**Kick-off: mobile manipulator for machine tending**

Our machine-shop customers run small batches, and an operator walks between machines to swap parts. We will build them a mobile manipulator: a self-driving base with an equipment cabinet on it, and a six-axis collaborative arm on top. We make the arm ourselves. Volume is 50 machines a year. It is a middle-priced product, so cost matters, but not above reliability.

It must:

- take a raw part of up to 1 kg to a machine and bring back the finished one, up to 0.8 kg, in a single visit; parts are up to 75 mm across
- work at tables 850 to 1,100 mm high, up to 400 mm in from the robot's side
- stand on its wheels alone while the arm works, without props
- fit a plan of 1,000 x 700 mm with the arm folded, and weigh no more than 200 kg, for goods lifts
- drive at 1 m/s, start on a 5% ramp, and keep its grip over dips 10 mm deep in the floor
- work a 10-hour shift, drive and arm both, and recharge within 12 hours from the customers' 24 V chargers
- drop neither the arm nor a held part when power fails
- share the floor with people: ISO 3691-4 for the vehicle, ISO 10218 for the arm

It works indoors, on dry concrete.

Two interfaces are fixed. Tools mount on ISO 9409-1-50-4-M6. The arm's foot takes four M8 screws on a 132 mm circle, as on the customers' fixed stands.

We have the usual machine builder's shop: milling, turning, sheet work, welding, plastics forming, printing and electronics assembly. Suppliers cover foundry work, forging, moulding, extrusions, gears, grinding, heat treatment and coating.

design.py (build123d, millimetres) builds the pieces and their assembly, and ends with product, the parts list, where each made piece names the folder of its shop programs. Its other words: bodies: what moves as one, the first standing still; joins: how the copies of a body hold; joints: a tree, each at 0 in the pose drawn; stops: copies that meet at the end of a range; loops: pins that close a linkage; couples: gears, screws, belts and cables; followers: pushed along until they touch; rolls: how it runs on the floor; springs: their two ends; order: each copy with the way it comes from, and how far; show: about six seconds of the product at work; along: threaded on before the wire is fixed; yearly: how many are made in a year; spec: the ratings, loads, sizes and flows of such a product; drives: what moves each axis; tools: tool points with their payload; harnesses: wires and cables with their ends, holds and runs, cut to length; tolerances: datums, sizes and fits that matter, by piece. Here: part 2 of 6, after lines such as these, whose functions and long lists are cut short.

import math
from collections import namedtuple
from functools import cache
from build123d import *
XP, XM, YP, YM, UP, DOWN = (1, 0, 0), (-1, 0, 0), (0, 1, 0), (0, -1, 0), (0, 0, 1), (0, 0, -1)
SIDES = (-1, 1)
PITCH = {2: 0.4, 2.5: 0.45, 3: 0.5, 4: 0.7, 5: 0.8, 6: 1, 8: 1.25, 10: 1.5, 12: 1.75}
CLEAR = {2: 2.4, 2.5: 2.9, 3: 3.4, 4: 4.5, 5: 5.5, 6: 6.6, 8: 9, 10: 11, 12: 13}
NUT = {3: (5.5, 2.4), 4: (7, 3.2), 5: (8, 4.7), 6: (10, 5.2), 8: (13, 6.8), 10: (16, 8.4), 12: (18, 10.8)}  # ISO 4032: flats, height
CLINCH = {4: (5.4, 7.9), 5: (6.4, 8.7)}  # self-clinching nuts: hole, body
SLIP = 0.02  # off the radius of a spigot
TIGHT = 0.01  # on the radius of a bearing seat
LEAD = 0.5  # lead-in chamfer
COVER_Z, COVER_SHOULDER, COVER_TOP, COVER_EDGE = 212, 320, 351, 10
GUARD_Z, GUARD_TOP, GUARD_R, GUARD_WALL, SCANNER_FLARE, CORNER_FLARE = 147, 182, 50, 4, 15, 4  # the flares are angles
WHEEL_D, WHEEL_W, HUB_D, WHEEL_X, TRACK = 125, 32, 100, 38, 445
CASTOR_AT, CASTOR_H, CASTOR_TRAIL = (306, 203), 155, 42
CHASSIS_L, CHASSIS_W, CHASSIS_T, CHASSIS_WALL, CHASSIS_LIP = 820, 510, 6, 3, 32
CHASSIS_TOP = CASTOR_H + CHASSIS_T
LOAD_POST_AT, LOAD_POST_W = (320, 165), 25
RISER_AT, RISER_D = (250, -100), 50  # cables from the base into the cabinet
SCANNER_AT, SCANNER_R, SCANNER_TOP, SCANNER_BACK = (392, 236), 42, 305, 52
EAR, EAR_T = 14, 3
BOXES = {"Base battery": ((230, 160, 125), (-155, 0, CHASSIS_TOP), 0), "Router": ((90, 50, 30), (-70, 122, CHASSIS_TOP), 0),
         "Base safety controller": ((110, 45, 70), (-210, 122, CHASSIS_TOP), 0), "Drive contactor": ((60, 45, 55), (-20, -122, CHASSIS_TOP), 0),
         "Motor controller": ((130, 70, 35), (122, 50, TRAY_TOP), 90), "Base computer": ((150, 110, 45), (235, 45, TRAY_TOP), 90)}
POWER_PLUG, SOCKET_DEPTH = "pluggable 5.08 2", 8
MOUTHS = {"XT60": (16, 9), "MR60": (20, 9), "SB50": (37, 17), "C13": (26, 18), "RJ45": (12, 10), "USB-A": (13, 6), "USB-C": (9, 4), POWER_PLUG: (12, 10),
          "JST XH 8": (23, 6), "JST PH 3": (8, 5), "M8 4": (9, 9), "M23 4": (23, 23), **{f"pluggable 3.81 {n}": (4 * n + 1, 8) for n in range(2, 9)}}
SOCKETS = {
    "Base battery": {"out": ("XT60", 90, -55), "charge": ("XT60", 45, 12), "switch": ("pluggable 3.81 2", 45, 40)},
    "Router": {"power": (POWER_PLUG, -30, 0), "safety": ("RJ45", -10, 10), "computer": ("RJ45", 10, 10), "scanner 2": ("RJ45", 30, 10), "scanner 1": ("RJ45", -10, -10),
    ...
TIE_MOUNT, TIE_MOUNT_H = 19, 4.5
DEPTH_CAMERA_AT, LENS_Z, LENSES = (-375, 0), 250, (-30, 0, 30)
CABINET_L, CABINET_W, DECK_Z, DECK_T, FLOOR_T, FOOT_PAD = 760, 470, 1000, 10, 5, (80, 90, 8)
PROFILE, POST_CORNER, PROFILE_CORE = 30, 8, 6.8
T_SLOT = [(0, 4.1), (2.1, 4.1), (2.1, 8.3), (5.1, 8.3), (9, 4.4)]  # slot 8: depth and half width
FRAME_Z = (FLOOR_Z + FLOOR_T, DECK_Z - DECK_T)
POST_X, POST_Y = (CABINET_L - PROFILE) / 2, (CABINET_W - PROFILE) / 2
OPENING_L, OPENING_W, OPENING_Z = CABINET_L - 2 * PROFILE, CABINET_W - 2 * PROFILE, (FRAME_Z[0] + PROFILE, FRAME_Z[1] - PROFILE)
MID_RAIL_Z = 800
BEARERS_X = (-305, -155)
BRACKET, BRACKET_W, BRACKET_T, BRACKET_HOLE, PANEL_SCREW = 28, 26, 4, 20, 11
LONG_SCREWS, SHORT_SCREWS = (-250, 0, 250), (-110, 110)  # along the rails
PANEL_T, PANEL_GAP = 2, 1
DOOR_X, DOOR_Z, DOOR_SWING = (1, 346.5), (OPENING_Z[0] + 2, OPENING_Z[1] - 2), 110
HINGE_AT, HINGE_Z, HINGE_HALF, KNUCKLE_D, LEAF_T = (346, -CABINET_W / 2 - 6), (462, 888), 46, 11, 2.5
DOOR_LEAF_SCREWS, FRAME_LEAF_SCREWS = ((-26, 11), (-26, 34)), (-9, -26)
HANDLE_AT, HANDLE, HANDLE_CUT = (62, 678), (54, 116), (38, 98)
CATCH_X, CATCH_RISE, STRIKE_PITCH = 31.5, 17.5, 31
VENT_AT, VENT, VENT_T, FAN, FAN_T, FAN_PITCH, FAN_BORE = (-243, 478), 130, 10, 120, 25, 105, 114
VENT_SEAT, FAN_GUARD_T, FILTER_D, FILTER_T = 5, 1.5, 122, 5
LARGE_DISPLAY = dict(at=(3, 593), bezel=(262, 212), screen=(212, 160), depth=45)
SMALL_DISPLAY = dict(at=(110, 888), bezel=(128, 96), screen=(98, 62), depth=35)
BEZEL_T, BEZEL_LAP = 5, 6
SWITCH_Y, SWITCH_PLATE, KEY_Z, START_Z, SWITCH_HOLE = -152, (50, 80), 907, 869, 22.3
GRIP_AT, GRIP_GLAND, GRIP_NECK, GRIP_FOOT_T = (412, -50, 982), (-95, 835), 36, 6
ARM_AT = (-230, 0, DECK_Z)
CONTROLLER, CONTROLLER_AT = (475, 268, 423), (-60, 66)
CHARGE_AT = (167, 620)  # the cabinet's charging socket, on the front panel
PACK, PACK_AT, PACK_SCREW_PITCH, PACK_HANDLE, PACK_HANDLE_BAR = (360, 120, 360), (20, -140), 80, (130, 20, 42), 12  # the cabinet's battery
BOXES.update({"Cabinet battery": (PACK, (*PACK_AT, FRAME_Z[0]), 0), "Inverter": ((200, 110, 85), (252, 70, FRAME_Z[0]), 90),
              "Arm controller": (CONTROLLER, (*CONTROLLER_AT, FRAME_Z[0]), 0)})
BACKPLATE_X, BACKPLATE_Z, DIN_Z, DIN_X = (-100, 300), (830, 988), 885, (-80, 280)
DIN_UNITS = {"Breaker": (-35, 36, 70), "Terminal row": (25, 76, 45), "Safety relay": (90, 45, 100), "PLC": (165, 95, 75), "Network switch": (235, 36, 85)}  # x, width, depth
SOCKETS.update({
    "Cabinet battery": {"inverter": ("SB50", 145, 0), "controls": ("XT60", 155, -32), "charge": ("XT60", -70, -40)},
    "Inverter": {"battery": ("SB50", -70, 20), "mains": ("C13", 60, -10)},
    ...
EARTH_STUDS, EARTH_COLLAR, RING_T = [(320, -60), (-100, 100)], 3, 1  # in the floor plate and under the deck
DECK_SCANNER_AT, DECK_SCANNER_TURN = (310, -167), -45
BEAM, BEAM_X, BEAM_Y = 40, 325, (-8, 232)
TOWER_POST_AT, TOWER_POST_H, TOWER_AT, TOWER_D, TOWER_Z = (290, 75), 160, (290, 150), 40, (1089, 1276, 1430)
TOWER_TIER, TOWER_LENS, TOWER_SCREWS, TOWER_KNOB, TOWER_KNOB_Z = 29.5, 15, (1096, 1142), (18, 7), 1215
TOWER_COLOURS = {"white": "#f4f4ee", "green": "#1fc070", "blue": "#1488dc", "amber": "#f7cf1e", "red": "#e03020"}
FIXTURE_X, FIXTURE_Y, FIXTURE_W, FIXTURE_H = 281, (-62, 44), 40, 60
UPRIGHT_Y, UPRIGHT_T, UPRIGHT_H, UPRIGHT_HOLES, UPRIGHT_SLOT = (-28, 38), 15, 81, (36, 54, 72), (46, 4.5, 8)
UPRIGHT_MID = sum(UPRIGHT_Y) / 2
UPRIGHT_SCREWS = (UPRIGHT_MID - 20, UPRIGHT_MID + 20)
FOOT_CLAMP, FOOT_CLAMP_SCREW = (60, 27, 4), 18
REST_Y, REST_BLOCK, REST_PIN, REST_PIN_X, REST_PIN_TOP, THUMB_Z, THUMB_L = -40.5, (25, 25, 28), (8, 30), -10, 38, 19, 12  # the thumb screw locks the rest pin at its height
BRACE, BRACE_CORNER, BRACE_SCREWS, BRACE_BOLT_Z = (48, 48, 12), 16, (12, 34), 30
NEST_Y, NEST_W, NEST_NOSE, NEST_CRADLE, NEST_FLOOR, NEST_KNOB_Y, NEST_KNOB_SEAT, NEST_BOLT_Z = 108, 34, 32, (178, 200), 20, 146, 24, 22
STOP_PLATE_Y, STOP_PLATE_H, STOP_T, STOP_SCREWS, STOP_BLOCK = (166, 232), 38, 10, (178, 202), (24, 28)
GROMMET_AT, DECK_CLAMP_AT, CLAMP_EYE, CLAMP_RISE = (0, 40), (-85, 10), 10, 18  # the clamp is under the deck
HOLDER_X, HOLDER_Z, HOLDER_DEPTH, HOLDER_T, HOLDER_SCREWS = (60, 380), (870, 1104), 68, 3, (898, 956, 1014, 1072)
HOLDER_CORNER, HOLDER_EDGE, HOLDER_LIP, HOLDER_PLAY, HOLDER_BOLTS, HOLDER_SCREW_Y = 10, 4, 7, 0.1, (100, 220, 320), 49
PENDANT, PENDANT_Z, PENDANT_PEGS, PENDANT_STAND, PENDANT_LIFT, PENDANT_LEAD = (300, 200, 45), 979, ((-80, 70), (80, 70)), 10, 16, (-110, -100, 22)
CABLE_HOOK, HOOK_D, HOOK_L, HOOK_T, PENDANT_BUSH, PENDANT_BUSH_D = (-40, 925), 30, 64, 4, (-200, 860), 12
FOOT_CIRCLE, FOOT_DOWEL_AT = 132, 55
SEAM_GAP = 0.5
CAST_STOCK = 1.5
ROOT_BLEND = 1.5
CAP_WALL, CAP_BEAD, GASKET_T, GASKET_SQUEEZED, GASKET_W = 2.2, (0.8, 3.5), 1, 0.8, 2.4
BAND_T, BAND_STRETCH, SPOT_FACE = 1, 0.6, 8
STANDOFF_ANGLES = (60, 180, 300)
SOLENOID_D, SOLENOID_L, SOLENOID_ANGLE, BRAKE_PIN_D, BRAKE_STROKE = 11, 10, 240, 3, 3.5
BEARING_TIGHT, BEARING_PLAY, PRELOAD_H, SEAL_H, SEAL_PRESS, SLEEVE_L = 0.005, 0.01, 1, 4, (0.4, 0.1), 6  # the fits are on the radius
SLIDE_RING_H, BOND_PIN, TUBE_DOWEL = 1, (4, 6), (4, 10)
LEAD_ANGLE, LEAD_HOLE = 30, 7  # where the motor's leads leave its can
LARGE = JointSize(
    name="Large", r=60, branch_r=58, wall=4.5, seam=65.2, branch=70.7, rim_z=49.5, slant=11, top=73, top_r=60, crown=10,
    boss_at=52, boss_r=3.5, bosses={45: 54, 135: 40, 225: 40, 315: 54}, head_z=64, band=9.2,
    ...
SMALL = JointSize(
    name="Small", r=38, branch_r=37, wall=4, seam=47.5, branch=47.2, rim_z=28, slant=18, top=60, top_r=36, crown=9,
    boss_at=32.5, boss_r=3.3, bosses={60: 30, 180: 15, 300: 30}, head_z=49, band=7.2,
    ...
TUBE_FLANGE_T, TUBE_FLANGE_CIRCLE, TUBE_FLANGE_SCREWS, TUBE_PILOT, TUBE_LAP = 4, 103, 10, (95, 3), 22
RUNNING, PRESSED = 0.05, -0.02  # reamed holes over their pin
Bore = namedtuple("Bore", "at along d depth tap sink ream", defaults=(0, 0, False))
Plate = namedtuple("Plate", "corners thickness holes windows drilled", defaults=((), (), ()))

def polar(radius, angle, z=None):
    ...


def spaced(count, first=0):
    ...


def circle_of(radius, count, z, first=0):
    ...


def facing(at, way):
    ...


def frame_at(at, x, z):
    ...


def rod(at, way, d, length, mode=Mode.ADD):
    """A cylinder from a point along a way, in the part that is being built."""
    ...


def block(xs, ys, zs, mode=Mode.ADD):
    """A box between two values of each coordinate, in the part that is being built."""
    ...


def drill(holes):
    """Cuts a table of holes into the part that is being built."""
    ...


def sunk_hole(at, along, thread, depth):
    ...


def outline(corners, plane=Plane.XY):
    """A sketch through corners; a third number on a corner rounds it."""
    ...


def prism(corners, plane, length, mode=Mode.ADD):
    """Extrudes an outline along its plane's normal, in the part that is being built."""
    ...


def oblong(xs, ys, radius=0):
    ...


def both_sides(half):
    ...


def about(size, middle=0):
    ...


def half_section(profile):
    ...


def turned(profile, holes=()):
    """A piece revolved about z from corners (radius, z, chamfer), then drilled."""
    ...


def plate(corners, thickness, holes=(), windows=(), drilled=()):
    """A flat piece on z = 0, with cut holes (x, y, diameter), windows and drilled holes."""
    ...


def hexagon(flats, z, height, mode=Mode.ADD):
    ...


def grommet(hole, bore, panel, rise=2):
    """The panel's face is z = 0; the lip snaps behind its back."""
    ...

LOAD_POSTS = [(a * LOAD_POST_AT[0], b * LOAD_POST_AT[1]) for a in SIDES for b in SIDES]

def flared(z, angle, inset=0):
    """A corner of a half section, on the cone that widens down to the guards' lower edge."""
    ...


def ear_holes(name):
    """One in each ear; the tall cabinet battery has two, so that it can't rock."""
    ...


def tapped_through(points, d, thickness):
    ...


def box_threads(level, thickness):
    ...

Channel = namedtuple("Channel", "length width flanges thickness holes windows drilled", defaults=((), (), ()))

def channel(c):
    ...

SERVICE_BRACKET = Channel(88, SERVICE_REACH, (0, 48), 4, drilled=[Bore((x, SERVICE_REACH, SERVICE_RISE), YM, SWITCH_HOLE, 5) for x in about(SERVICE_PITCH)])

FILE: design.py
def make_castor_fork():
    axle = WHEEL_D / 2 - CASTOR_H
    leg = [(-22, -6.2), (-22, -42, 15), (CASTOR_TRAIL + 2, axle - 20, 8), (CASTOR_TRAIL + 21, axle + 2, 8), (18, -38, 15), (18, -6.2)]
    with BuildPart() as piece:
        rod((0, 0, -6.2), DOWN, 52, 3)
        for y in (-21, 18):
            prism(leg, Plane.XZ.offset(y), 3)
        block((-22, -19), about(42), (-36, -6.2))
        rod((CASTOR_TRAIL, -22, axle), YP, 8, 44)
        rod((0, 0, 0), DOWN, 12.2, 10, Mode.SUBTRACT)
    return piece.part


# ---------------------------------------------------------------- base: bought electrics
def socket_mouths(name, face):
    """Cuts a unit's sockets into the part that is being built."""
    for plug, x, y in SOCKETS[name].values():
        length, width = MOUTHS[plug]
        prism(oblong(about(length, x), about(width, y), width / 2 - 0.1 if length == width else 1), face, -SOCKET_DEPTH, Mode.SUBTRACT)
        prism(oblong(about(length - 4, x), about(1, y)), face.offset(-SOCKET_DEPTH), SOCKET_DEPTH - 1)  # its contacts


def box_top(name):
    return Plane.XY.offset(BOXES[name][0][2])


def eared_box(name):
    length, width, height = BOXES[name][0]
    with BuildPart() as piece:
        prism(oblong(about(length), about(width), 4), Plane.XY, height)
        chamfer(piece.edges().group_by(Axis.Z)[-1], 1.5)
        prism(oblong(about(length + 2 * EAR), about(width - 12), 3), Plane.XY, EAR_T)
        drill([Bore(p, UP, CLEAR[5], EAR_T) for p in ear_holes(name)])
        socket_mouths(name, box_top(name))
    return piece.part


def make_base_battery():
    return eared_box("Base battery")


def make_router():
    return eared_box("Router")


def make_base_safety_controller():
    return eared_box("Base safety controller")


def make_drive_contactor():
    return eared_box("Drive contactor")


def make_motor_controller():
    return eared_box("Motor controller")


def make_base_computer():
    return eared_box("Base computer")


SCANNER_THREADS = [Bore((38 - SCANNER_BACK, y, SCANNER_TOP), DOWN, 5, 9, 9) for y in (-16, 16)]


def make_base_scanner():
    with BuildPart() as piece:
        prism([(-SCANNER_BACK, -SCANNER_R, 12), (SCANNER_R, -SCANNER_R, SCANNER_R - 1), (SCANNER_R, SCANNER_R, SCANNER_R - 1), (-SCANNER_BACK, SCANNER_R, 12)],
              Plane.XY.offset(COVER_Z + 5), SCANNER_TOP - COVER_Z - 5)
        drill(SCANNER_THREADS)
    return piece.part


def make_base_scanner_window():
    low, high = GUARD_TOP + LEAD, COVER_Z + 5
    return turned([(0, low), flared(low, SCANNER_FLARE), flared(high, SCANNER_FLARE), (0, high)])


def make_ultrasonic_sensor():
    with BuildPart() as piece:
        block(about(20), about(24), (-22, 0))
        block(about(16), about(52), (-EAR_T, 0))
        rod((10, 0, -13), XP, 16, 5)
        drill([Bore((0, side * 19, 0), DOWN, CLEAR[5], EAR_T) for side in SIDES])
    return piece.part


def make_sonar_grommet():
    return grommet(14, 10, CHASSIS_T)


def make_charging_socket():
    return turned([(0, -24), (11, -24), (11, 0), (14, 0), (14, 3, 1), (7.5, 3), (7.5, -12), (0, -12)])


def make_socket_nut():
    with BuildPart() as piece:
        hexagon(27, -SERVICE_BRACKET.thickness, -3)
        rod((0, 0, 0), DOWN, 22, 10, Mode.SUBTRACT)
    return piece.part


def make_power_button():
    return make_start_button()


def make_tie_mount():
    with BuildPart() as piece:
        prism(oblong(about(TIE_MOUNT), about(TIE_MOUNT), 2), Plane.XY, 1.5)
        block(about(9), about(6), (0, TIE_MOUNT_H))
        block(about(5), about(6), (1.5, TIE_MOUNT_H - 1), Mode.SUBTRACT)
    return piece.part


def make_depth_camera():
    eye = LENS_Z - CHASSIS_TOP
    with BuildPart() as piece:
        prism([(0, 0), (32, 0), (32, EAR_T), (3, EAR_T), (3, eye - 12), (-55, eye - 12), (-55, eye - 15), (0, eye - 15)], Plane.XZ.offset(-30), 60)  # its stand
        prism(oblong(about(90), about(25, eye), 10), Plane.YZ.offset(-60), 25)
        drill([Bore((22, y, 0), UP, CLEAR[5], EAR_T) for y in (-20, 20)] + [Bore((-60, y, eye), XP, 10, 1) for y in LENSES])
    return piece.part


# ---------------------------------------------------------------- cabinet: frame
def profile_section(size=PROFILE, slots=(0, 1, 2, 3)):
    """Corners of a square profile with T-slots in the faces named (0 is +x); a corner between two plain faces is round."""
    half, corners = size / 2, []
    for face in range(4):
        slot = [(half - depth, -width) for depth, width in T_SLOT] + [(half - depth, width) for depth, width in reversed(T_SLOT)]
        radius = 2 if {face, (face + 1) % 4} & set(slots) else POST_CORNER
        for x, y, *r in (slot if face in slots else []) + [(half, half, radius)]:
            corners.append((*[(x, y), (-y, x), (-x, -y), (y, -x)][face], *r))
    return corners


POST_VOIDS = [[(-12.8, -7.5, 1), (-6, -3.5, 1), (-6, 4.4, 1), (-12.8, 11, 1)], [(-7.5, -12.8, 1), (11, -12.8, 1), (4.4, -6, 1), (-3.5, -6, 1)]]
BEAM_VOIDS = [oblong(about(6.4, a * 14.2), about(6.4, b * 14.2), 1) for a in SIDES for b in SIDES]


def core_threads(*ends):
    return [Bore((0, 0, z), DOWN if z else UP, 8, 20, 20) for z in ends]


POST_L = FRAME_Z[1] - FRAME_Z[0]
CORE = [(0, 0, PROFILE_CORE)]
PROFILES = {"Corner post": Plate(profile_section(slots=(0, 1)), POST_L, CORE, POST_VOIDS, core_threads(0, POST_L)),
            "Long rail": Plate(profile_section(), OPENING_L, CORE), "Short rail": Plate(profile_section(), OPENING_W, CORE),
            "Tower post": Plate(profile_section(), TOWER_POST_H, CORE, drilled=core_threads(0) + [Bore((0, -6, z - DECK_Z), YP, CLEAR[4], 13) for z in TOWER_SCREWS]),
            "Deck beam": Plate(profile_section(BEAM), BEAM_Y[1] - BEAM_Y[0], [(0, 0, 16)], BEAM_VOIDS)}


def make_corner_post():
    return plate(*PROFILES["Corner post"])


def make_long_rail():
    return plate(*PROFILES["Long rail"])


def make_short_rail():
    return plate(*PROFILES["Short rail"])


def make_tower_post():
    return plate(*PROFILES["Tower post"])


def make_deck_beam():
    return plate(*PROFILES["Deck beam"])


SLOT_NUT_THREAD = Bore((0, 0, -0.5), DOWN, 5, 5.8, 5.8)


def make_slot_nut():
    """The profile's face is z = 0, its slot runs along x."""
    with BuildPart() as piece:
        prism(both_sides([(6.2, -6.3), (8, -4.5), (8, -2.1), (3.9, -2.1), (3.9, -0.5)]), Plane.YZ.offset(-5), 10)
        drill([SLOT_NUT_THREAD])
    return piece.part


BRACKET_THREADS = [Bore((PANEL_SCREW, PANEL_SCREW, side * BRACKET_W / 2), (0, 0, -side), 4, 4, 4) for side in SIDES]


def make_corner_bracket():
    with BuildPart() as piece:
        prism([(0, 0), (BRACKET, 0), (BRACKET, BRACKET_T), (BRACKET_T, BRACKET), (0, BRACKET)], Plane.XY.offset(-BRACKET_W / 2), BRACKET_W)
        block((BRACKET_T, BRACKET), (BRACKET_T, BRACKET), about(BRACKET_W - 8), Mode.SUBTRACT)
        drill([Bore((BRACKET_HOLE, 0, 0), YP, CLEAR[5], BRACKET_T), Bore((0, BRACKET_HOLE, 0), XP, CLEAR[5], BRACKET_T)] + BRACKET_THREADS)
    return piece.part


POSTS = [(a * POST_X, b * POST_Y) for a in SIDES for b in SIDES]
RAIL_SCREWS = [(x, side * POST_Y) for x in LONG_SCREWS for side in SIDES] + [(side * POST_X, y) for y in SHORT_SCREWS for side in SIDES]
BEARER_SCREWS = [(x, y) for x in BEARERS_X for y in SHORT_SCREWS]
CABINET_PLAN = oblong(about(CABINET_L), about(CABINET_W), POST_CORNER)
DECK_SCANNER = Pos(*DECK_SCANNER_AT, DECK_Z) * Rot(0, 0, DECK_SCANNER_TURN)
DECK_SCANNER_THREADS = [Bore((0, y, 3), UP, 5, 10, 10) for y in (-25, 25)]
DECK_CLAMP_SCREWS = [(DECK_CLAMP_AT[0], DECK_CLAMP_AT[1] + side * 17) for side in SIDES]
BEAM_SCREWS = [(BEAM_X, 20), (BEAM_X, 170)]
FIXTURE_SCREWS = [(FIXTURE_X, y) for y in (REST_Y, *UPRIGHT_SCREWS)]
BRACE_FEET = [(FIXTURE_X + FIXTURE_W / 2 + x, FIXTURE_Y[0] + BRACE[2] / 2) for x in BRACE_SCREWS]
FLOOR_PLATE = Plate(CABINET_PLAN, FLOOR_T, [(*p, CLEAR[8]) for p in POSTS + LOAD_POSTS] + [(*p, CLEAR[5]) for p in RAIL_SCREWS] + [(*RISER_AT, RISER_D)],
                    drilled=box_threads(FRAME_Z[0], FLOOR_T) + tapped_through(EARTH_STUDS[:1], 5, FLOOR_T))
PAD = Plate([(0, 0, POST_CORNER), (-FOOT_PAD[0], 0, 2), (-FOOT_PAD[0], -FOOT_PAD[1], 2), (0, -FOOT_PAD[1], 2)], FOOT_PAD[2],
            [(-PROFILE / 2, -PROFILE / 2, 16), (LOAD_POST_AT[0] - CABINET_L / 2, LOAD_POST_AT[1] - CABINET_W / 2, CLEAR[8])])


def deck():
    x0, y0, _ = ARM_AT
    plain = BEAM_SCREWS + BRACE_FEET + [tuple((DECK_SCANNER * Pos(h.at)).position)[:2] for h in DECK_SCANNER_THREADS]
    drilled = ([sunk_hole((*p, DECK_T), DOWN, d, DECK_T + 1) for d, points in ((8, POSTS), (5, RAIL_SCREWS + BEARER_SCREWS)) for p in points]
               + [Bore((*p, DECK_T), DOWN, CLEAR[d], DECK_T + 1) for d, points in ((5, plain), (6, FIXTURE_SCREWS), (8, [TOWER_POST_AT])) for p in points]
               + tapped_through([(x0 + x, y0 + y) for x, y, _ in circle_of(FOOT_CIRCLE / 2, 4, 0, 45)], 8, DECK_T)
               + [Bore((x0 + side * FOOT_DOWEL_AT, y0, DECK_T), DOWN, 7.98, DECK_T + 1, ream=True) for side in SIDES]
               + [Bore((*p, 0), UP, 5, 8, 7) for p in [EARTH_STUDS[1], *DECK_CLAMP_SCREWS]])
    return Plate(CABINET_PLAN, DECK_T, [(x0, y0, 30), (*GROMMET_AT, RISER_D), (*TOWER_AT, 16)], drilled=drilled)


def make_floor_plate():
    return plate(*FLOOR_PLATE)


def make_corner_pad():
    return plate(*PAD)


def make_deck():
    return plate(*deck())


# ---------------------------------------------------------------- cabinet: panels and doors, drawn as seen from outside
def panel_screws(width, zs, sides, edges):
    """In the corners, and in the middle of the sides and of the top and bottom edges."""
    xs, ys = about(width - 2 * PANEL_SCREW), (zs[0] + PANEL_SCREW, zs[1] - PANEL_SCREW)
    return oblong(xs, ys) + [(x, sum(zs) / 2) for x in xs if sides] + [(0, y) for y in ys if edges]


def panel(width, zs, sides, edges, holes=(), windows=()):
    return Plate(oblong(about(width - 2 * PANEL_GAP), (zs[0] + PANEL_GAP, zs[1] - PANEL_GAP), 1), PANEL_T,
                 [(*p, CLEAR[4]) for p in panel_screws(width, zs, sides, edges)] + list(holes), windows)


def display_cut(display, play=0.5, at=None):
    return oblong(*(about(size - 2 * BEZEL_LAP + 2 * play, middle) for size, middle in zip(display["bezel"], at or display["at"])), 1)


PANELS = {"Upper panel": panel(OPENING_W, (MID_RAIL_Z + PROFILE / 2, OPENING_Z[1]), False, False,
                               [(SWITCH_Y, z, SWITCH_HOLE) for z in (KEY_Z, START_Z)] + [(*GRIP_GLAND, 10)], [display_cut(SMALL_DISPLAY)]),
          "Lower panel": panel(OPENING_W, (OPENING_Z[0], MID_RAIL_Z - PROFILE / 2), True, True, windows=[display_cut(LARGE_DISPLAY)]),
          "Side panel": panel(OPENING_L, OPENING_Z, False, True, [(-PENDANT_BUSH[0], PENDANT_BUSH[1], PENDANT_BUSH_D)]),
          "Front panel": panel(OPENING_W, OPENING_Z, True, False, [(*CHARGE_AT, SWITCH_HOLE)], [oblong(about(160), about(6, z), 2.9) for z in range(840, 920, 14)])}  # air outlet


def make_upper_panel():
    return plate(*PANELS["Upper panel"])


def make_lower_panel():
    return plate(*PANELS["Lower panel"])


def make_side_panel():
    return plate(*PANELS["Side panel"])


def make_front_panel():
    return plate(*PANELS["Front panel"])


STRIKES_Z = (OPENING_Z[0] + CATCH_RISE, OPENING_Z[1] - CATCH_RISE)
FAN_SCREWS = oblong(about(FAN_PITCH), about(FAN_PITCH))


def door(side):
    holes = ([(side * (HINGE_AT[0] + x), z + y, CLEAR[5]) for z in HINGE_Z for x, y in DOOR_LEAF_SCREWS]
             + [(x, z, CLEAR[4]) for z in STRIKES_Z for x in about(STRIKE_PITCH, side * CATCH_X)])
    vent = [(*VENT_AT, FAN_BORE)] + [(VENT_AT[0] + x, VENT_AT[1] + y, CLEAR[4]) for x, y in FAN_SCREWS]
    return Plate(oblong(sorted(side * x for x in DOOR_X), DOOR_Z, 2), PANEL_T, holes + (vent if side < 0 else []),
                 [oblong(about(HANDLE_CUT[0], side * HANDLE_AT[0]), about(HANDLE_CUT[1], HANDLE_AT[1]), 3)])


def make_left_door():
    return plate(*door(-1))


def make_right_door():
    return plate(*door(1))


def make_door_handle():
    width, height = HANDLE_CUT
    with BuildPart() as piece:
        prism(oblong(about(HANDLE[0]), about(HANDLE[1]), 3), Plane.XY, 3)
        chamfer(piece.edges().group_by(Axis.Z)[-1], 1)
        prism(oblong(about(width - 0.6), about(height - 0.6), 3), Plane.XY, -18)
        prism(oblong(about(width - 6), about(height - 6), 4), Plane.XY.offset(-15.5), 20, Mode.SUBTRACT)
        block((width / 2 - 11, width / 2 - 2), about(height - 4), (0, 3))  # the lip that fingers pull on
    return piece.part


def make_vent_grille():
    with BuildPart() as piece:
        prism(oblong(about(VENT), about(VENT), 9), Plane.XY, VENT_T)
        fillet(piece.edges().group_by(Axis.Z)[-1], 3)
        Hole(FAN_BORE / 2)
        rod((0, 0, 0), UP, FILTER_D, FILTER_T, Mode.SUBTRACT)
        with BuildSketch(Plane.XY.offset(VENT_T - 3)):
            for radius in (48, 39, 30, 21):
                Circle(radius + 0.8)
                Circle(radius - 0.8, mode=Mode.SUBTRACT)
            Circle(16)
            for angle in range(0, 180, 45):
                Rectangle(FAN_BORE + 2, 3.5, rotation=angle)
        extrude(amount=3)
        drill([Bore((*p, VENT_T), DOWN, d, depth) for p in FAN_SCREWS for d, depth in ((CLEAR[4], VENT_T), (8.4, VENT_T - VENT_SEAT))])
    return piece.part


def make_filter_mat():
    return turned(oblong((0, FILTER_D / 2), (0, FILTER_T)))


def make_fan_frame():
    with BuildPart() as piece:
        prism(oblong(about(FAN), about(FAN), 6), Plane.XY, FAN_T)
        drill([Bore((0, 0, 0), UP, FAN_BORE, FAN_T)] + [Bore((*p, 0), UP, 4.3, FAN_T) for p in FAN_SCREWS])
        rod((0, 0, 0), UP, 42, 3)
        block(about(FAN - 2), about(5), (0, 3))
        block(about(5), about(FAN - 2), (0, 3))
    return piece.part


def make_fan_guard():
    with BuildPart() as piece:
        with BuildSketch():
            for radius in range(56, 7, -8):
                Circle(radius + 0.8)
                Circle(radius - 0.8, mode=Mode.SUBTRACT)
            for angle in (45, 135):
                Rectangle(FAN_PITCH * math.sqrt(2), 2, rotation=angle)
            with Locations(*FAN_SCREWS):
                Circle(4.5)
                Circle(CLEAR[4] / 2, mode=Mode.SUBTRACT)
        extrude(amount=-FAN_GUARD_T)
    return piece.part


def make_fan_rotor():
    with BuildPart() as piece:
        rod((0, 0, 3), UP, 42, FAN_T - 5)
        with Locations(*[Rot(0, 0, a) * Pos(36, 0, 13) * Rot(35, 0, 0) for a in spaced(7)]):
            Box(37, 24, 1.5)
    return piece.part

def frame_leaf(side):
    """The pin stands on z through the origin; the leaf lies against the post's inner face."""
    face = OPENING_L / 2 - HINGE_AT[0]
    with BuildPart() as piece:
        rod((0, 0, 0), DOWN, KNUCKLE_D, HINGE_HALF)
        rod((0, 0, 0), UP, 6, 30)
        block((side * (face - LEAF_T), side * face), (0, 32), (-34, 0))
        drill([Bore((side * face, -POST_Y - HINGE_AT[1], z), (-side, 0, 0), CLEAR[5], LEAF_T) for z in FRAME_LEAF_SCREWS])
    return piece.part


def door_leaf(side):
    back = -CABINET_W / 2 - HINGE_AT[1]
    with BuildPart() as piece:
        rod((0, 0, 0), UP, KNUCKLE_D, HINGE_HALF)
        block((-side * 35, 0), (back - LEAF_T, back), (0.5, HINGE_HALF))
        drill([Bore((0, 0, 0), UP, 6.1, 31)] + [Bore((side * x, back, z), YM, CLEAR[5], LEAF_T) for x, z in DOOR_LEAF_SCREWS])
    return piece.part


def make_left_frame_leaf():
    return frame_leaf(-1)


def make_right_frame_leaf():
    return frame_leaf(1)


def make_left_door_leaf():
    return door_leaf(-1)


def make_right_door_leaf():
    return door_leaf(1)


def make_magnetic_catch():
    with BuildPart() as piece:
        block(about(22), about(18), (0, CATCH_RISE + 6))
        drill([Bore((0, 0, 0), UP, CLEAR[5], 4), Bore((0, 0, 4), UP, 10.5, 30)])
    return piece.part


STRIKE = Plate(oblong(about(42), about(14), 2), 4, drilled=tapped_through([(x, 0) for x in about(STRIKE_PITCH)], 4, 4))


def make_strike_plate():
    return plate(*STRIKE)


# ---------------------------------------------------------------- cabinet: controls
def display_back(display):
    return Plane(origin=(0, 0, -display["depth"]), x_dir=XM, z_dir=DOWN)


def display_case(name, display):
    with BuildPart() as piece:
        prism(oblong(*map(about, display["bezel"]), 4), Plane.XY, BEZEL_T)
        chamfer(piece.edges().group_by(Axis.Z)[-1], 1.5)
        prism(display_cut(display, 0, (0, 0)), Plane.XY, -display["depth"])
        block(*map(about, display["screen"]), (2, BEZEL_T), Mode.SUBTRACT)
        socket_mouths(name, display_back(display))
    return piece.part


def display_clamp(display):
    return plate(oblong(*map(about, display["bezel"]), 2), 6, windows=[display_cut(display, 0.05, (0, 0))])


def make_large_display():
    return display_case("Large display", LARGE_DISPLAY)


def make_small_display():
    return display_case("Small display", SMALL_DISPLAY)


def make_large_screen():
    return plate(oblong(*map(about, LARGE_DISPLAY["screen"])), 2)


def make_small_screen():
    return plate(oblong(*map(about, SMALL_DISPLAY["screen"])), 2)


def make_large_display_clamp():
    return display_clamp(LARGE_DISPLAY)


def make_small_display_clamp():
    return display_clamp(SMALL_DISPLAY)


LEGEND = Plate(oblong(about(SWITCH_PLATE[0]), about(SWITCH_PLATE[1]), 3), PANEL_T, [(0, y, SWITCH_HOLE) for y in about(KEY_Z - START_Z)])
SWITCH_THREAD = Bore((0, 0, -2 * PANEL_T), DOWN, 22, 12, 12)


def make_switch_plate():
    return plate(*LEGEND)


def make_key_switch():
    with BuildPart() as piece:
        revolve(half_section([(0, -16), (11, -16), (11, 0), (15, 0), (15, 10, 2), (9, 10), (9, 14), (0, 14)]), Axis.Z)
        prism([(-4, 14), (4, 14), (11, 22, 3), (11, 36, 6), (-11, 36, 6), (-11, 22, 3)], Plane.YZ.offset(-1.5), 3)
    return piece.part


def make_start_button():
    return turned([(0, -16), (11, -16), (11, 0), (14.5, 0), (14.5, 7, 1.5), (11.5, 7), (11.5, 10, 1), (0, 10)])


def make_contact_block():
    with BuildPart() as piece:
        block(about(40), about(30), (-48, -2 * PANEL_T))
        rod(SWITCH_THREAD.at, DOWN, 22, 14, Mode.SUBTRACT)
    return piece.part


def make_enabling_grip():
    with BuildPart() as piece:
        revolve(outline([(0, -122), (8, -122, 2), (11, -112), (11, -100), (23, -96, 5), (26, -72, 20), (21, -58, 20), (22, -10), (GRIP_NECK / 2, -7), (GRIP_NECK / 2, 0), (0, 0)], Plane.XZ), Axis.Z)
        block(about(16), (-30, -17), (-62, -14), Mode.SUBTRACT)
    return piece.part


def make_enabling_switch():
    return plate(oblong(about(16), (-25, -17), 2), 48)


def make_grip_collar():
    return turned([(0, 0), (23, 0), (23, 12, 2), (17, 15), (16, 24), (0, 24)])


def make_emergency_stop_button():
    return turned([(0, 24), (9, 24), (9, 27), (14.5, 27), (14.5, 42, 3), (0, 42)])


def make_grip_holder():
    """The grip's neck snaps through the throat; the ribs carry a blow on the stop button."""
    wall, slot, throat = CABINET_L / 2 - GRIP_AT[0], FRAME_Z[1] - PROFILE / 2 - GRIP_AT[2], GRIP_NECK / 2 - 0.5
    with BuildPart() as piece:
        prism(oblong(about(84), (-17, 3), 3), Plane.YZ.offset(wall), GRIP_FOOT_T)
        prism(oblong((wall, 14), about(52), 2), Plane.XY, -5)
        for y in (-26, 23):
            prism([(wall, -5), (wall, -17), (wall + GRIP_FOOT_T, -17), (8, -5)], Plane.XZ.offset(y), 3)
        rod((0, 0, 0), DOWN, GRIP_NECK, 5, Mode.SUBTRACT)
        prism([(0, -throat), (8, -throat), (14, -throat - 3), (14, throat + 3), (8, throat), (0, throat)], Plane.XY, -5, Mode.SUBTRACT)
        drill([Bore((wall, side * 33, slot), XP, CLEAR[5], GRIP_FOOT_T) for side in SIDES])
    return piece.part


def make_panel_grommet():
    return grommet(10, 7, PANEL_T)


def make_strain_relief_bush():
    return grommet(PENDANT_BUSH_D, 5, PANEL_T, 6)


# ---------------------------------------------------------------- cabinet: electrics
def make_cabinet_battery():
    top, (span, width, rise) = PACK[2], PACK_HANDLE
    with BuildPart() as piece:
        add(eared_box("Cabinet battery"))
        for inset, corner, mode in ((0, 16, Mode.ADD), (PACK_HANDLE_BAR, 4, Mode.SUBTRACT)):  # carrying handle
            prism(both_sides([(span / 2 - inset, top), (span / 2 - inset, top + rise - inset, corner)]), Plane.XZ.offset(-width / 2), width, mode)
        prism(oblong(about(36, 95), about(10, -42), 4), box_top("Cabinet battery"), 18)  # its main switch
    return piece.part


EARTH_THREADS = [Bore((0, 0, 0), DOWN, 5, 5, 5), Bore((0, 0, EARTH_COLLAR), UP, 5, 9, 9)]


def make_earth_stud():
    with BuildPart() as piece:
        hexagon(10, 0, EARTH_COLLAR)
        for h in EARTH_THREADS:
            rod(*h[:4])
    return piece.part


def make_inverter():
    return eared_box("Inverter")


def make_arm_controller():
    length, width, height = CONTROLLER
    with BuildPart() as piece:
        add(eared_box("Arm controller"))
        prism(both_sides([(70, height), (55, height + 32, 8)]), Plane.XZ.offset(20), 20)  # carrying handle
        prism(both_sides([(48, height), (42, height + 20, 5)]), Plane.XZ.offset(20), 20, Mode.SUBTRACT)
        prism(oblong(about(length - 16), (8, height - 8), 8), Plane.XZ.offset(width / 2), 3)  # door
    return piece.part


def make_teach_pendant():
    with BuildPart() as piece:
        prism(oblong(about(PENDANT[0]), about(PENDANT[1]), 25), Plane.XY, PENDANT[2])
        fillet(piece.edges().group_by(Axis.Z)[-1], 8)
        block((-130, 95), about(160), (43, 45), Mode.SUBTRACT)
        rod((120, 55, 45), UP, 30, 18)
        for x, y in PENDANT_PEGS:  # keyholes
            block(about(8.4, x), (y - 24, y + 4), (0, 5), Mode.SUBTRACT)
            block(about(15, x), (y - 24, y - 8), (0, 5), Mode.SUBTRACT)
            block(about(15, x), (y - 24, y + 8), (4.8, 9), Mode.SUBTRACT)
    return piece.part


BACKPLATE_SCREWS = [(x, FRAME_Z[1] - PROFILE / 2) for x in (-70, 100, 270)]
DIN_SCREWS = (DIN_X[0] + 10, DIN_X[1] - 10)
BACKPLATE = Plate(oblong(BACKPLATE_X, BACKPLATE_Z, 4), 3, [(*p, CLEAR[5]) for p in BACKPLATE_SCREWS], drilled=[Bore((x, DIN_Z, 0), UP, CLINCH[5][0], 4) for x in DIN_SCREWS])
DIN_RAIL = Plate(both_sides([(13.5, 0), (13.5, 6.3), (17.5, 6.3), (17.5, 7.5), (12.3, 7.5), (12.3, 1.2)]), DIN_X[1] - DIN_X[0],  # EN 60715, 35 x 7.5
                 drilled=[Bore((0, 0, x - DIN_X[0]), YP, CLEAR[5], 2) for x in DIN_SCREWS])


def make_backplate():
    return plate(*BACKPLATE)


def make_din_rail():
    return plate(*DIN_RAIL)


def din_front(name):
    return Plane(origin=(0, DIN_UNITS[name][2], 0), x_dir=UP, z_dir=YP)


def din_unit(name):
    """In the rail's coordinates; its foot hooks round the rail's lips."""
    _, width, depth = DIN_UNITS[name]
    foot = both_sides([(16, 4.5), (16, 6.3), (17.5, 6.3), (17.5, 7.5)])
    with BuildPart() as piece:
        prism(both_sides([(42, 4.5), (42, depth - 12), (36, depth - 12), (36, depth)]), Plane.XY.offset(-width / 2), width)
        prism(foot, Plane.XY.offset(-width / 2), width, Mode.SUBTRACT)
        socket_mouths(name, din_front(name))
    return piece.part


def make_breaker():
    return din_unit("Breaker")


def make_terminal_row():
    return din_unit("Terminal row")


def make_safety_relay():
    return din_unit("Safety relay")


def make_plc():
    return din_unit("PLC")


def make_network_switch():
    return din_unit("Network switch")


# ---------------------------------------------------------------- cabinet: on the deck
SCANNER_FRAME = Channel(76, 110, (72, 72), 3, [(0, 55 + h.at[1], CLEAR[5]) for h in DECK_SCANNER_THREADS])


def make_scanner_frame():
    return channel(SCANNER_FRAME)


def make_deck_scanner():
    with BuildPart() as piece:
        prism(oblong(about(80), about(82), 12), Plane.XY.offset(12), 52)
        for h in DECK_SCANNER_THREADS:
            rod(h.at, UP, 16, 9)
        block((37, 41), about(58), (20, 54), Mode.SUBTRACT)
        drill(DECK_SCANNER_THREADS)
    return piece.part


def make_deck_scanner_display():
    return plate(oblong((37, 40.5), about(58)), 34)


def make_deck_scanner_window():
    with BuildPart() as piece:
        prism(oblong(about(82), about(86), 12), Plane.XY.offset(64), 8)
        revolve(half_section([(0, 72), (21, 72), (21, 80), (35, 102), (38, 103), (38, 110, 2), (0, 114)]), Axis.Z)
    return piece.part


def make_beam_cap():
    with BuildPart() as piece:
        prism(oblong(about(BEAM), about(BEAM), 2), Plane.XY, -4)
        rod((0, 0, 0), UP, 16.04, 10)
    return piece.part


TOWER_FOOT = TOWER_POST_AT[1] + PROFILE / 2 - TOWER_AT[1]
TOWER_THREADS = [Bore((0, TOWER_FOOT, z), YP, 4, 12, 12) for z in TOWER_SCREWS]
STOP_BLOCK_Y = STOP_PLATE_Y[1] - STOP_BLOCK[0] / 2
BLOCKS = {  # sawn from flat bar, standing on z = 0
    "Rest block": Plate(oblong(about(REST_BLOCK[0], REST_PIN_X / 2), about(REST_BLOCK[1])), REST_BLOCK[2],
                        drilled=[Bore((0, 0, 0), UP, 6, 15, 12), Bore((REST_PIN_X, 0, 0), UP, REST_PIN[0] + RUNNING, REST_BLOCK[2] + 1, ream=True),
                                 Bore((REST_PIN_X, -REST_BLOCK[1] / 2, THUMB_Z), YP, 4, REST_BLOCK[1] / 2 + 1, REST_BLOCK[1] / 2 - 1)]),
    "Stop plate": Plate(oblong(about(STOP_T), STOP_PLATE_Y), STOP_PLATE_H,
                        drilled=[sunk_hole((STOP_T / 2, y, STOP_PLATE_H - BEAM / 2), XM, 5, STOP_T + 1) for y in STOP_SCREWS] + [Bore((0, STOP_BLOCK_Y, STOP_PLATE_H), DOWN, 3, 11, 9)]),
    "Stop block": Plate(oblong(about(STOP_T), about(STOP_BLOCK[0])), STOP_BLOCK[1],
                        drilled=[Bore((0, 0, STOP_BLOCK[1]), DOWN, d, depth) for d, depth in ((6.5, 10), (CLEAR[3], STOP_BLOCK[1] + 1))])}
FIXTURE_BASE = Plate([(-FIXTURE_W / 2, FIXTURE_Y[0], 6), (FIXTURE_W / 2, FIXTURE_Y[0]), (FIXTURE_W / 2, FIXTURE_Y[1], 6), (-FIXTURE_W / 2, FIXTURE_Y[1], 6)], FIXTURE_H,
                     drilled=[Bore((0, y, FIXTURE_H / 2), DOWN, CLEAR[6], FIXTURE_H + 1) for _, y in FIXTURE_SCREWS]
                     + [Bore((-FIXTURE_W / 2, BRACE_FEET[0][1], BRACE_BOLT_Z - FIXTURE_H / 2), XP, CLEAR[5], FIXTURE_W + 1)])
FIXTURE_BRACE = Plate([(0, 0), (BRACE[0], 0), (BRACE[0], BRACE[1] - BRACE_CORNER, 4), (BRACE[0] - BRACE_CORNER, BRACE[1], 4), (0, BRACE[1])], BRACE[2],
                      drilled=[Bore((x, 0, BRACE[2] / 2), YP, 5, 15, 12) for x in BRACE_SCREWS] + [Bore((0, BRACE_BOLT_Z, BRACE[2] / 2), XP, 5, 15, 12)])
FIXTURE_PLATE = Plate([(UPRIGHT_Y[0], 0), (UPRIGHT_Y[1], 0), (UPRIGHT_Y[1], UPRIGHT_H, 3), (UPRIGHT_Y[0], UPRIGHT_H, 3)], UPRIGHT_T,
                      drilled=[Bore((y, 0, UPRIGHT_T / 2), YP, 6, 15, 12) for y in UPRIGHT_SCREWS] + [Bore((UPRIGHT_Y[0], z, UPRIGHT_T / 2), XP, 5, 13, 10) for z in UPRIGHT_HOLES[1:]]
                      + tapped_through([(UPRIGHT_MID, z) for z in (FOOT_CLAMP_SCREW, *UPRIGHT_HOLES)], 6, UPRIGHT_T))
UPRIGHT_SLOTS = [oblong(about(UPRIGHT_SLOT[0], UPRIGHT_MID), about(UPRIGHT_SLOT[1], (low + high) / 2), 2.2) for low, high in zip(UPRIGHT_HOLES, UPRIGHT_HOLES[1:])]
FIXTURE_CLAMP = Plate(oblong(about(FOOT_CLAMP[0]), (0, FOOT_CLAMP[1]), 3), FOOT_CLAMP[2], [(0, FOOT_CLAMP_SCREW, CLEAR[6])])


def make_fixture_base():
    with BuildPart() as piece:
        prism(FIXTURE_BASE.corners, Plane.XY.offset(-FIXTURE_H / 2), FIXTURE_H)
        drill(FIXTURE_BASE.drilled)
    return piece.part


def make_fixture_brace():
    return plate(*FIXTURE_BRACE)


def make_fixture_plate():
    with BuildPart() as piece:
        add(plate(*FIXTURE_PLATE))
        for slot in UPRIGHT_SLOTS:
            prism(slot, Plane.XY.offset(UPRIGHT_T), -UPRIGHT_SLOT[2], Mode.SUBTRACT)
    return piece.part


def make_fixture_clamp():
    return plate(*FIXTURE_CLAMP)


def make_rest_block():
    return plate(*BLOCKS["Rest block"])


def make_thumb_screw():
    return turned([(0, -THUMB_L), (2, -THUMB_L, 0.4), (2, 0), (4, 0), (4, 6), (8, 6, LEAD), (8, 9.5, LEAD), (0, 9.5)])  # DIN 464


def make_stop_plate():
    return plate(*BLOCKS["Stop plate"])


def make_stop_block():
    return plate(*BLOCKS["Stop block"])


NEST_NUT_Y = CABINET_W / 2 - 6


def make_work_nest():
    """It lies on the beam, and rises behind its cradle into the wall of the pendant's holder, which it braces."""
    wall, top, (near, far), (flats, height) = CABINET_W / 2, HOLDER_Z[1] - DECK_Z - BEAM, NEST_CRADLE, NUT[5]
    with BuildPart() as piece:
        prism([(NEST_Y, 0), (wall + HOLDER_CORNER, 0), (wall + HOLDER_CORNER, top - 1), (far + 4, top - 9, 14), (far, NEST_FLOOR, 10), (near, NEST_FLOOR, 10),
               (near - 8, NEST_NOSE, 12), (NEST_Y, NEST_NOSE, 12)], Plane.YZ.offset(BEAM / 2 - NEST_W), NEST_W)
        flanks = piece.faces().filter_by(Axis.X).edges()
        fillet([e for e in flanks if e.center().Z > 1 and e.center().Y < wall + 1], 5)
        add(Pos(-BEAM_X, 0, -DECK_Z - BEAM) * holder_body(), mode=Mode.SUBTRACT)
        block((-BEAM, BEAM), (wall + 3, wall + 2 * HOLDER_CORNER), (0, top), Mode.SUBTRACT)
        block(about(flats + 0.3), (NEST_NUT_Y - height - 0.3, NEST_NUT_Y), (0, NEST_BOLT_Z + 5), Mode.SUBTRACT)  # for a captive nut
        drill([Bore((0, NEST_KNOB_Y, 0), UP, CLEAR[5], NEST_NOSE), Bore((0, NEST_KNOB_Y, NEST_KNOB_SEAT), UP, 14, NEST_NOSE), Bore((0, wall, NEST_BOLT_Z), YM, CLEAR[5], 17)])
    return piece.part


def make_clamp_knob():
    return turned([(0, -30), (2.5, -30, LEAD), (2.5, 0), (6, 0), (6, 10), (11, 10), (11, 24, 2), (0, 24)])


def make_tower_body():
    with BuildPart() as piece:
        revolve(half_section([(0, TOWER_Z[0]), (TOWER_D / 2, TOWER_Z[0], 2), (TOWER_D / 2, TOWER_Z[1]), (0, TOWER_Z[1])]), Axis.Z)
        block(about(PROFILE), (TOWER_FOOT, 0), (TOWER_Z[0], TOWER_Z[0] + 60))  # wall-mount foot
        rod((0, 0, TOWER_KNOB_Z), XP, TOWER_KNOB[0], TOWER_D / 2 + TOWER_KNOB[1])  # sets the buzzer's volume
        fillet(piece.faces().sort_by(Axis.X)[-1].edges(), 2)
        drill(TOWER_THREADS)
    return piece.part


def make_tower_lens():
    return turned(oblong((0, TOWER_D / 2), (0, TOWER_LENS)))


def make_tower_ring():
    return turned(oblong((0, TOWER_D / 2), (TOWER_LENS, TOWER_TIER)))


def make_tower_top():
    top = TOWER_Z[2] - TOWER_Z[1] - len(TOWER_COLOURS) * TOWER_TIER
    return turned([(0, 0), (TOWER_D / 2, 0), (TOWER_D / 2, top, 2), (0, top)])


HOLDER_MID, HOLDER_FLOOR, HOLDER_SIDE = sum(HOLDER_Z) / 2, CABINET_W / 2 + HOLDER_T, HOLDER_T + HOLDER_PLAY
PENDANT_AT = frame_at((sum(HOLDER_X) / 2, CABINET_W / 2 + PENDANT_STAND, PENDANT_Z), XM, YP)
PENDANT_RESTS = [(sum(HOLDER_X) / 2 + x, PENDANT_Z + side * z) for side in (1, -1) for x, z in PENDANT_PEGS]  # the upper two carry the pegs
HOLDER_HOLES = [(x, FRAME_Z[1] - PROFILE / 2) for x in HOLDER_BOLTS] + [(BEAM_X, DECK_Z + BEAM + NEST_BOLT_Z)]
HOLDER_BACK = Channel(HOLDER_Z[1] - HOLDER_Z[0] - 2 * HOLDER_CORNER, HOLDER_X[1] - HOLDER_X[0] - 2 * HOLDER_SIDE, (HOLDER_SCREW_Y + 8,) * 2, HOLDER_T,
                      [(z - HOLDER_MID, x - HOLDER_X[0] - HOLDER_SIDE, d) for points, d in ((HOLDER_HOLES, CLEAR[5]), (PENDANT_RESTS, 17)) for x, z in points],
                      drilled=[Bore((z - HOLDER_MID, y, HOLDER_SCREW_Y - HOLDER_T), way, CLINCH[4][0], 4) for z in HOLDER_SCREWS
                               for y, way in ((0, YP), (HOLDER_X[1] - HOLDER_X[0] - 2 * HOLDER_SIDE, YM))])  # it stiffens the shell from inside


def make_holder_back():
    return channel(HOLDER_BACK)


def holder_body(wall=0):
    side = oblong((CABINET_W / 2 + wall, CABINET_W / 2 + HOLDER_DEPTH - wall), (HOLDER_Z[0] + wall, HOLDER_Z[1] - wall), HOLDER_CORNER - wall)
    with BuildPart() as body:
        prism(side, Plane.YZ.offset(HOLDER_X[0] + wall), HOLDER_X[1] - HOLDER_X[0] - 2 * wall)
        fillet(body.faces().filter_by(Axis.X).edges(), HOLDER_EDGE - wall)
    return body.part


def make_holder_shell():
    back, front, lead = CABINET_W / 2, CABINET_W / 2 + HOLDER_DEPTH, (PENDANT_AT * Pos(PENDANT_LEAD)).position
    with BuildPart() as piece:
        add(holder_body())
        add(holder_body(HOLDER_T), mode=Mode.SUBTRACT)
        block((HOLDER_X[0] + HOLDER_T, HOLDER_X[1] - HOLDER_T), (front - HOLDER_CORNER, front), (HOLDER_Z[0] + HOLDER_LIP, HOLDER_Z[1] - HOLDER_LIP), Mode.SUBTRACT)
        for xs in (about(110, sum(HOLDER_X) / 2), about(20, lead.X)):  # for the hand that lifts the pendant, and for its cable
            prism(oblong(xs, (lead.Y - 12, front + 12), 9), Plane.XY.offset(HOLDER_Z[0]), HOLDER_CORNER, Mode.SUBTRACT)
        for x, z in PENDANT_RESTS:
            rod((x, back, z), YP, 16, PENDANT_STAND)
        for x, z in PENDANT_RESTS[:2]:
            rod((x, back + PENDANT_STAND, z), YP, 8, 5)
            rod((x, back + PENDANT_STAND + 5, z), YP, 14, 3)
        drill([Bore((x, back, z), YP, CLEAR[5], HOLDER_T) for x, z in HOLDER_HOLES]
              + [Bore((OPENING_L / 2 - PANEL_SCREW, back, OPENING_Z[1] - PANEL_SCREW), YP, 10, HOLDER_T)]  # over a screw of the side panel
              + [Bore((x, back + HOLDER_SCREW_Y, z), way, CLEAR[4], HOLDER_T) for z in HOLDER_SCREWS for x, way in zip(HOLDER_X, (XP, XM))])
    return piece.part


HOOK_SCREWS = [(x, FRAME_Z[1] - PROFILE / 2 - CABLE_HOOK[1]) for x in about(24)]


def make_cable_hook():
    """For the pendant's cable"""
    with BuildPart() as piece:
        prism(oblong(about(44), (-22, HOOK_SCREWS[0][1] + 10), 8), Plane.XY, HOOK_T)
        rod((0, 0, 0), UP, HOOK_D, HOOK_L)
        fillet(piece.edges().filter_by(GeomType.CIRCLE).filter_by(lambda e: e.radius == HOOK_D / 2).sort_by(Axis.Z)[0], 2)
        rod((0, 8, HOOK_L), UP, 50, HOOK_T)
        drill([Bore((0, 0, 0), UP, HOOK_D - 2 * HOOK_T, HOOK_L)] + [Bore((*p, 0), UP, CLEAR[5], HOOK_T) for p in HOOK_SCREWS])
    return piece.part


GROMMETS = {"Floor grommet": (RISER_D, 42, FLOOR_T), "Deck grommet": (RISER_D, 42, DECK_T, 12), "Arm grommet": (30, 24, DECK_T), "Tower grommet": (16, 12, DECK_T)}


def make_floor_grommet():
    return grommet(*GROMMETS["Floor grommet"])


def make_deck_grommet():
    return grommet(*GROMMETS["Deck grommet"])


def make_arm_grommet():
    return grommet(*GROMMETS["Arm grommet"])


def make_tower_grommet():
    return grommet(*GROMMETS["Tower grommet"])


def make_deck_clamp():
    with BuildPart() as piece:
        prism(both_sides([(24, 0), (24, 3), (9, 3, 2), (9, CLAMP_RISE + 9, 8)]), Plane.YZ.offset(-7), 14)
        drill([Bore((-7, 0, CLAMP_RISE), XP, CLAMP_EYE, 14)] + [Bore((0, side * 17, 0), UP, CLEAR[5], 3) for side in SIDES])
    return piece.part


# ---------------------------------------------------------------- arm: the joint modules
def radial_angles(j):
    return spaced(j.radial[0], 180 / j.radial[0])


def socket_holes(j, socket):
    """Countersunk holes round a socket that takes an output flange; the seam band covers them."""
    mouths = [Plane(socket * facing(polar(j.branch_r, a, -j.radial[1]), polar(-1, a, 0))) for a in radial_angles(j)]
    return [sunk_hole(tuple(m.origin), tuple(m.z_dir), j.thread, j.branch_r - j.spigot_r + 1) for m in mouths]


def spigot_holes(j, depth):
    return [Bore(polar(j.spigot_r, a, -j.radial[1]), polar(-1, a, 0), j.thread, depth + 3 * PITCH[j.thread], depth) for a in radial_angles(j)]


@cache
def housing_skin(j, stock=0):
    """Barrel and branch, with stock on the three ends."""
    with BuildPart() as skin:
        with Locations((0, 0, SEAM_GAP - j.seam - stock)):
            Cylinder(j.r, 2 * j.seam + 20, rotation=(0, 0, 180), align=(Align.CENTER, Align.CENTER, Align.MIN))
        rod((0, 0, 0), XP, 2 * j.branch_r, j.branch + stock)
        fillet(skin.edges().filter_by(GeomType.BSPLINE), ROOT_BLEND)
        split(bisect_by=j.rim.offset(stock), keep=Keep.BOTTOM)
    return skin.part


@cache
def housing_room(j, past=5):
    """The hollow as cast, running past the three ends."""
    inner, ledge_top, high = j.r - j.wall, j.ledge + j.ledge_t, j.r + past
    skirt, waist, low = j.gear_d / 2 - CAST_STOCK, j.can_d / 2 - CAST_STOCK, -j.seam - past
    lip_x = j.branch - j.lip[1]
    with BuildPart() as room:
        revolve(outline([(0, 0), (j.branch + past, 0), (j.branch + past, j.lip[0]), (lip_x, j.lip[0]), (lip_x, j.branch_r - j.wall), (0, j.branch_r - j.wall)]), Axis.X)
        rod((0, 0, ledge_top), DOWN, 2 * j.r, j.seam, Mode.SUBTRACT)
        revolve(outline([(0, low), (-skirt, low), (-skirt, j.ledge - CAST_STOCK, 2.5), (-waist, j.ledge - CAST_STOCK), (-waist, ledge_top), (-inner, ledge_top, 2),
                         (-inner, high), (0, high)], Plane.XZ), Axis.Z)
        for angle, top in j.bosses.items():
            rib = [(j.r, -j.boss_r), (j.r, j.boss_r), (j.boss_at - j.boss_r, j.boss_r, j.boss_r - 0.2), (j.boss_at - j.boss_r, -j.boss_r, j.boss_r - 0.2)]
            prism(rib, Plane.XY.rotated((0, 0, angle)).offset(top - 12), high + 20, Mode.SUBTRACT)
    return room.part


def ledge_holes(j):
    return [Bore(p, UP, j.thread, j.ledge_t + 4 * PITCH[j.thread], j.ledge_t + 2 * PITCH[j.thread]) for p in circle_of(j.gear_circle / 2, j.gear_screws, j.ledge, 180 / j.gear_screws)]


def boss_holes(j):
    return [Bore(polar(j.boss_at, angle, top), DOWN, 3, 9, 7.5) for angle, top in j.bosses.items()]


def tube_seat_holes():
    return ([Bore(tuple((LARGE.socket * Pos(p)).position), XM, 5, 13.5, 10) for p in circle_of(TUBE_FLANGE_CIRCLE / 2, TUBE_FLANGE_SCREWS, 0, 18)]
            + [Bore((LARGE.branch, 0, TUBE_FLANGE_CIRCLE / 2), XM, TUBE_DOWEL[0] + RUNNING, 6, ream=True)])


def saddle_holes(j, sides):
    """Blind threads for the saddles of the tool's cables"""
    return [Bore((0, side * j.r, j.saddle_z), (0, -side, 0), j.thread, 2.5 * j.thread, 2.1 * j.thread) for side in sides]


def housing(j, mouth, holes):
    with BuildPart() as piece:
        add(housing_skin(j))
        add(housing_room(j), mode=Mode.SUBTRACT)
        rod((0, 0, j.ledge), DOWN, j.gear_d + 0.5, j.seam, Mode.SUBTRACT)
        rod((0, 0, j.ledge), UP, j.can_d, j.ledge_t + 1, Mode.SUBTRACT)
        rod((j.branch, 0, 0), XM, *mouth, Mode.SUBTRACT)
        for h in boss_holes(j):
            rod(h.at, UP, SPOT_FACE, 20, Mode.SUBTRACT)  # spot faces for the cap's pillars
        drill(ledge_holes(j) + boss_holes(j) + holes)
    return piece.part


def make_base_housing():
    return housing(LARGE, (2 * LARGE.spigot_r, LARGE.spigot_l), socket_holes(LARGE, LARGE.socket) + saddle_holes(LARGE, [1]))


def make_arm_housing():
    return housing(LARGE, (TUBE_PILOT[0], TUBE_PILOT[1] + 1), tube_seat_holes() + saddle_holes(LARGE, [-1]))


def make_wrist_housing():
    return housing(SMALL, (2 * SMALL.spigot_r, SMALL.spigot_l), socket_holes(SMALL, SMALL.socket) + saddle_holes(SMALL, SIDES))


def cap_dome(j, inset):
    knee = [(j.r - inset, j.r + 4)] if j.top_r < j.r else []
    return outline([(0, 0), (j.r - inset, 0), *knee, (j.top_r - inset, j.top - inset, j.crown - inset), (0, j.top - inset)], Plane.XZ)


def cap(j):
    seat = j.rim.offset(GASKET_SQUEEZED)
    with BuildPart() as bead:
        rod((0, 0, 0), UP, 2 * (j.r + CAP_BEAD[0]), j.top)
        split(bisect_by=j.rim.offset(CAP_BEAD[1]), keep=Keep.BOTTOM)
    with BuildPart() as room:
        revolve(cap_dome(j, CAP_WALL), Axis.Z)
        for angle in j.bosses:
            radial = Plane.XY.rotated((0, 0, angle))
            prism(oblong((j.boss_at - 3.2, j.r + 4), about(6.4), 3), radial, j.top, Mode.SUBTRACT)
            prism(oblong((j.boss_at - 4.5, j.r + 5), about(9), 4), radial.offset(j.head_z - 2.5), j.top, Mode.SUBTRACT)
    with BuildPart() as piece:
        revolve(cap_dome(j, 0), Axis.Z)
        add(bead.part)
        add(room.part, mode=Mode.SUBTRACT)
        split(bisect_by=seat, keep=Keep.TOP)
        for h in boss_holes(j):
            rod(h.at, UP, 5.6, 8)
            drill([Bore(h.at, UP, CLEAR[3], j.top), Bore((*h.at[:2], j.head_z), UP, 6.2, 20)])
    return piece.part


def gasket(j):
    stretch = 1 / math.cos(math.radians(j.slant))
    with BuildPart() as piece:
        with BuildSketch():
            Ellipse(j.r * stretch, j.r)
            Ellipse((j.r - GASKET_W) * stretch, j.r - GASKET_W, mode=Mode.SUBTRACT)
        extrude(amount=GASKET_T)
    return piece.part


def can_profile(j):
    outer, pilot, stator, bearing = j.can_d / 2 - SLIP, j.gear_body / 2 + SLIP, j.stator[0] / 2 + SLIP, j.bearing[1] / 2 + BEARING_PLAY
    return [(pilot, j.seat, LEAD), (j.gear_d / 2, j.seat), (j.gear_d / 2, j.ledge), (outer, j.ledge), (outer, j.can_top, 1), (bearing - 1.5, j.can_top),
            (bearing - 1.5, j.can_top - 2), (bearing, j.can_top - 2), (bearing, j.can_end, LEAD), (stator - 1, j.can_end), (stator - 1, j.stack_top),
            (stator, j.stack_top), (stator, j.gear_end + 1, LEAD), (pilot, j.gear_end + 1)]


def lead_exit(j, z):
    return polar(j.stator[0] / 2 - 4.7, LEAD_ANGLE, z)


def can_holes(j):
    lid = j.can_top - j.can_end
    return ([Bore(p, UP, CLEAR[j.thread], j.can_flange + 0.5) for p in circle_of(j.gear_circle / 2, j.gear_screws, j.seat, 180 / j.gear_screws)]
            + [Bore(polar(j.standoff_at, a, j.can_top), DOWN, 3, lid + 2, lid + 1) for a in STANDOFF_ANGLES]
            + [Bore(polar(j.brake_at, SOLENOID_ANGLE, j.can_top), DOWN, 4, lid + 3, lid + 1.5),
               Bore(lead_exit(j, j.can_top), DOWN, LEAD_HOLE, lid + 0.5)])


def shaft_profile(j):
    bore, neck, seat, wave, rotor = j.shaft[1] / 2, j.shaft[0] / 2 + TIGHT, j.bearing[0] / 2 + BEARING_TIGHT, j.wave[0] / 2 + 2 * TIGHT, j.rotor_bore / 2 - SLIP
    end, collar, top = j.shaft_end, j.stack_z - 2, j.stack_top + 2
    return [(bore, j.front_z), (seat, j.front_z, LEAD), (seat, j.front_z + j.bearing[2]), (wave, j.front_z + j.bearing[2], 0.3), (wave, j.gear_end + 1),
            (rotor + 1.5, j.gear_end + 1), (rotor + 1.5, collar), (rotor, collar), (rotor, top, LEAD), (wave, top), (wave, j.can_end), (seat, j.can_end),
            (seat, j.shim_z, 0.2), (neck, j.shim_z), (neck, end, 0.3), (bore, end)]


def rotor_shaft(j):
    with BuildPart() as piece:
        revolve(half_section(shaft_profile(j)), Axis.Z)
        revolve(half_section(oblong((j.clip[0] / 2, j.shaft[0]), (j.clip_z - 0.1, j.encoder_z))), Axis.Z, mode=Mode.SUBTRACT)  # DIN 471 groove
    return piece.part
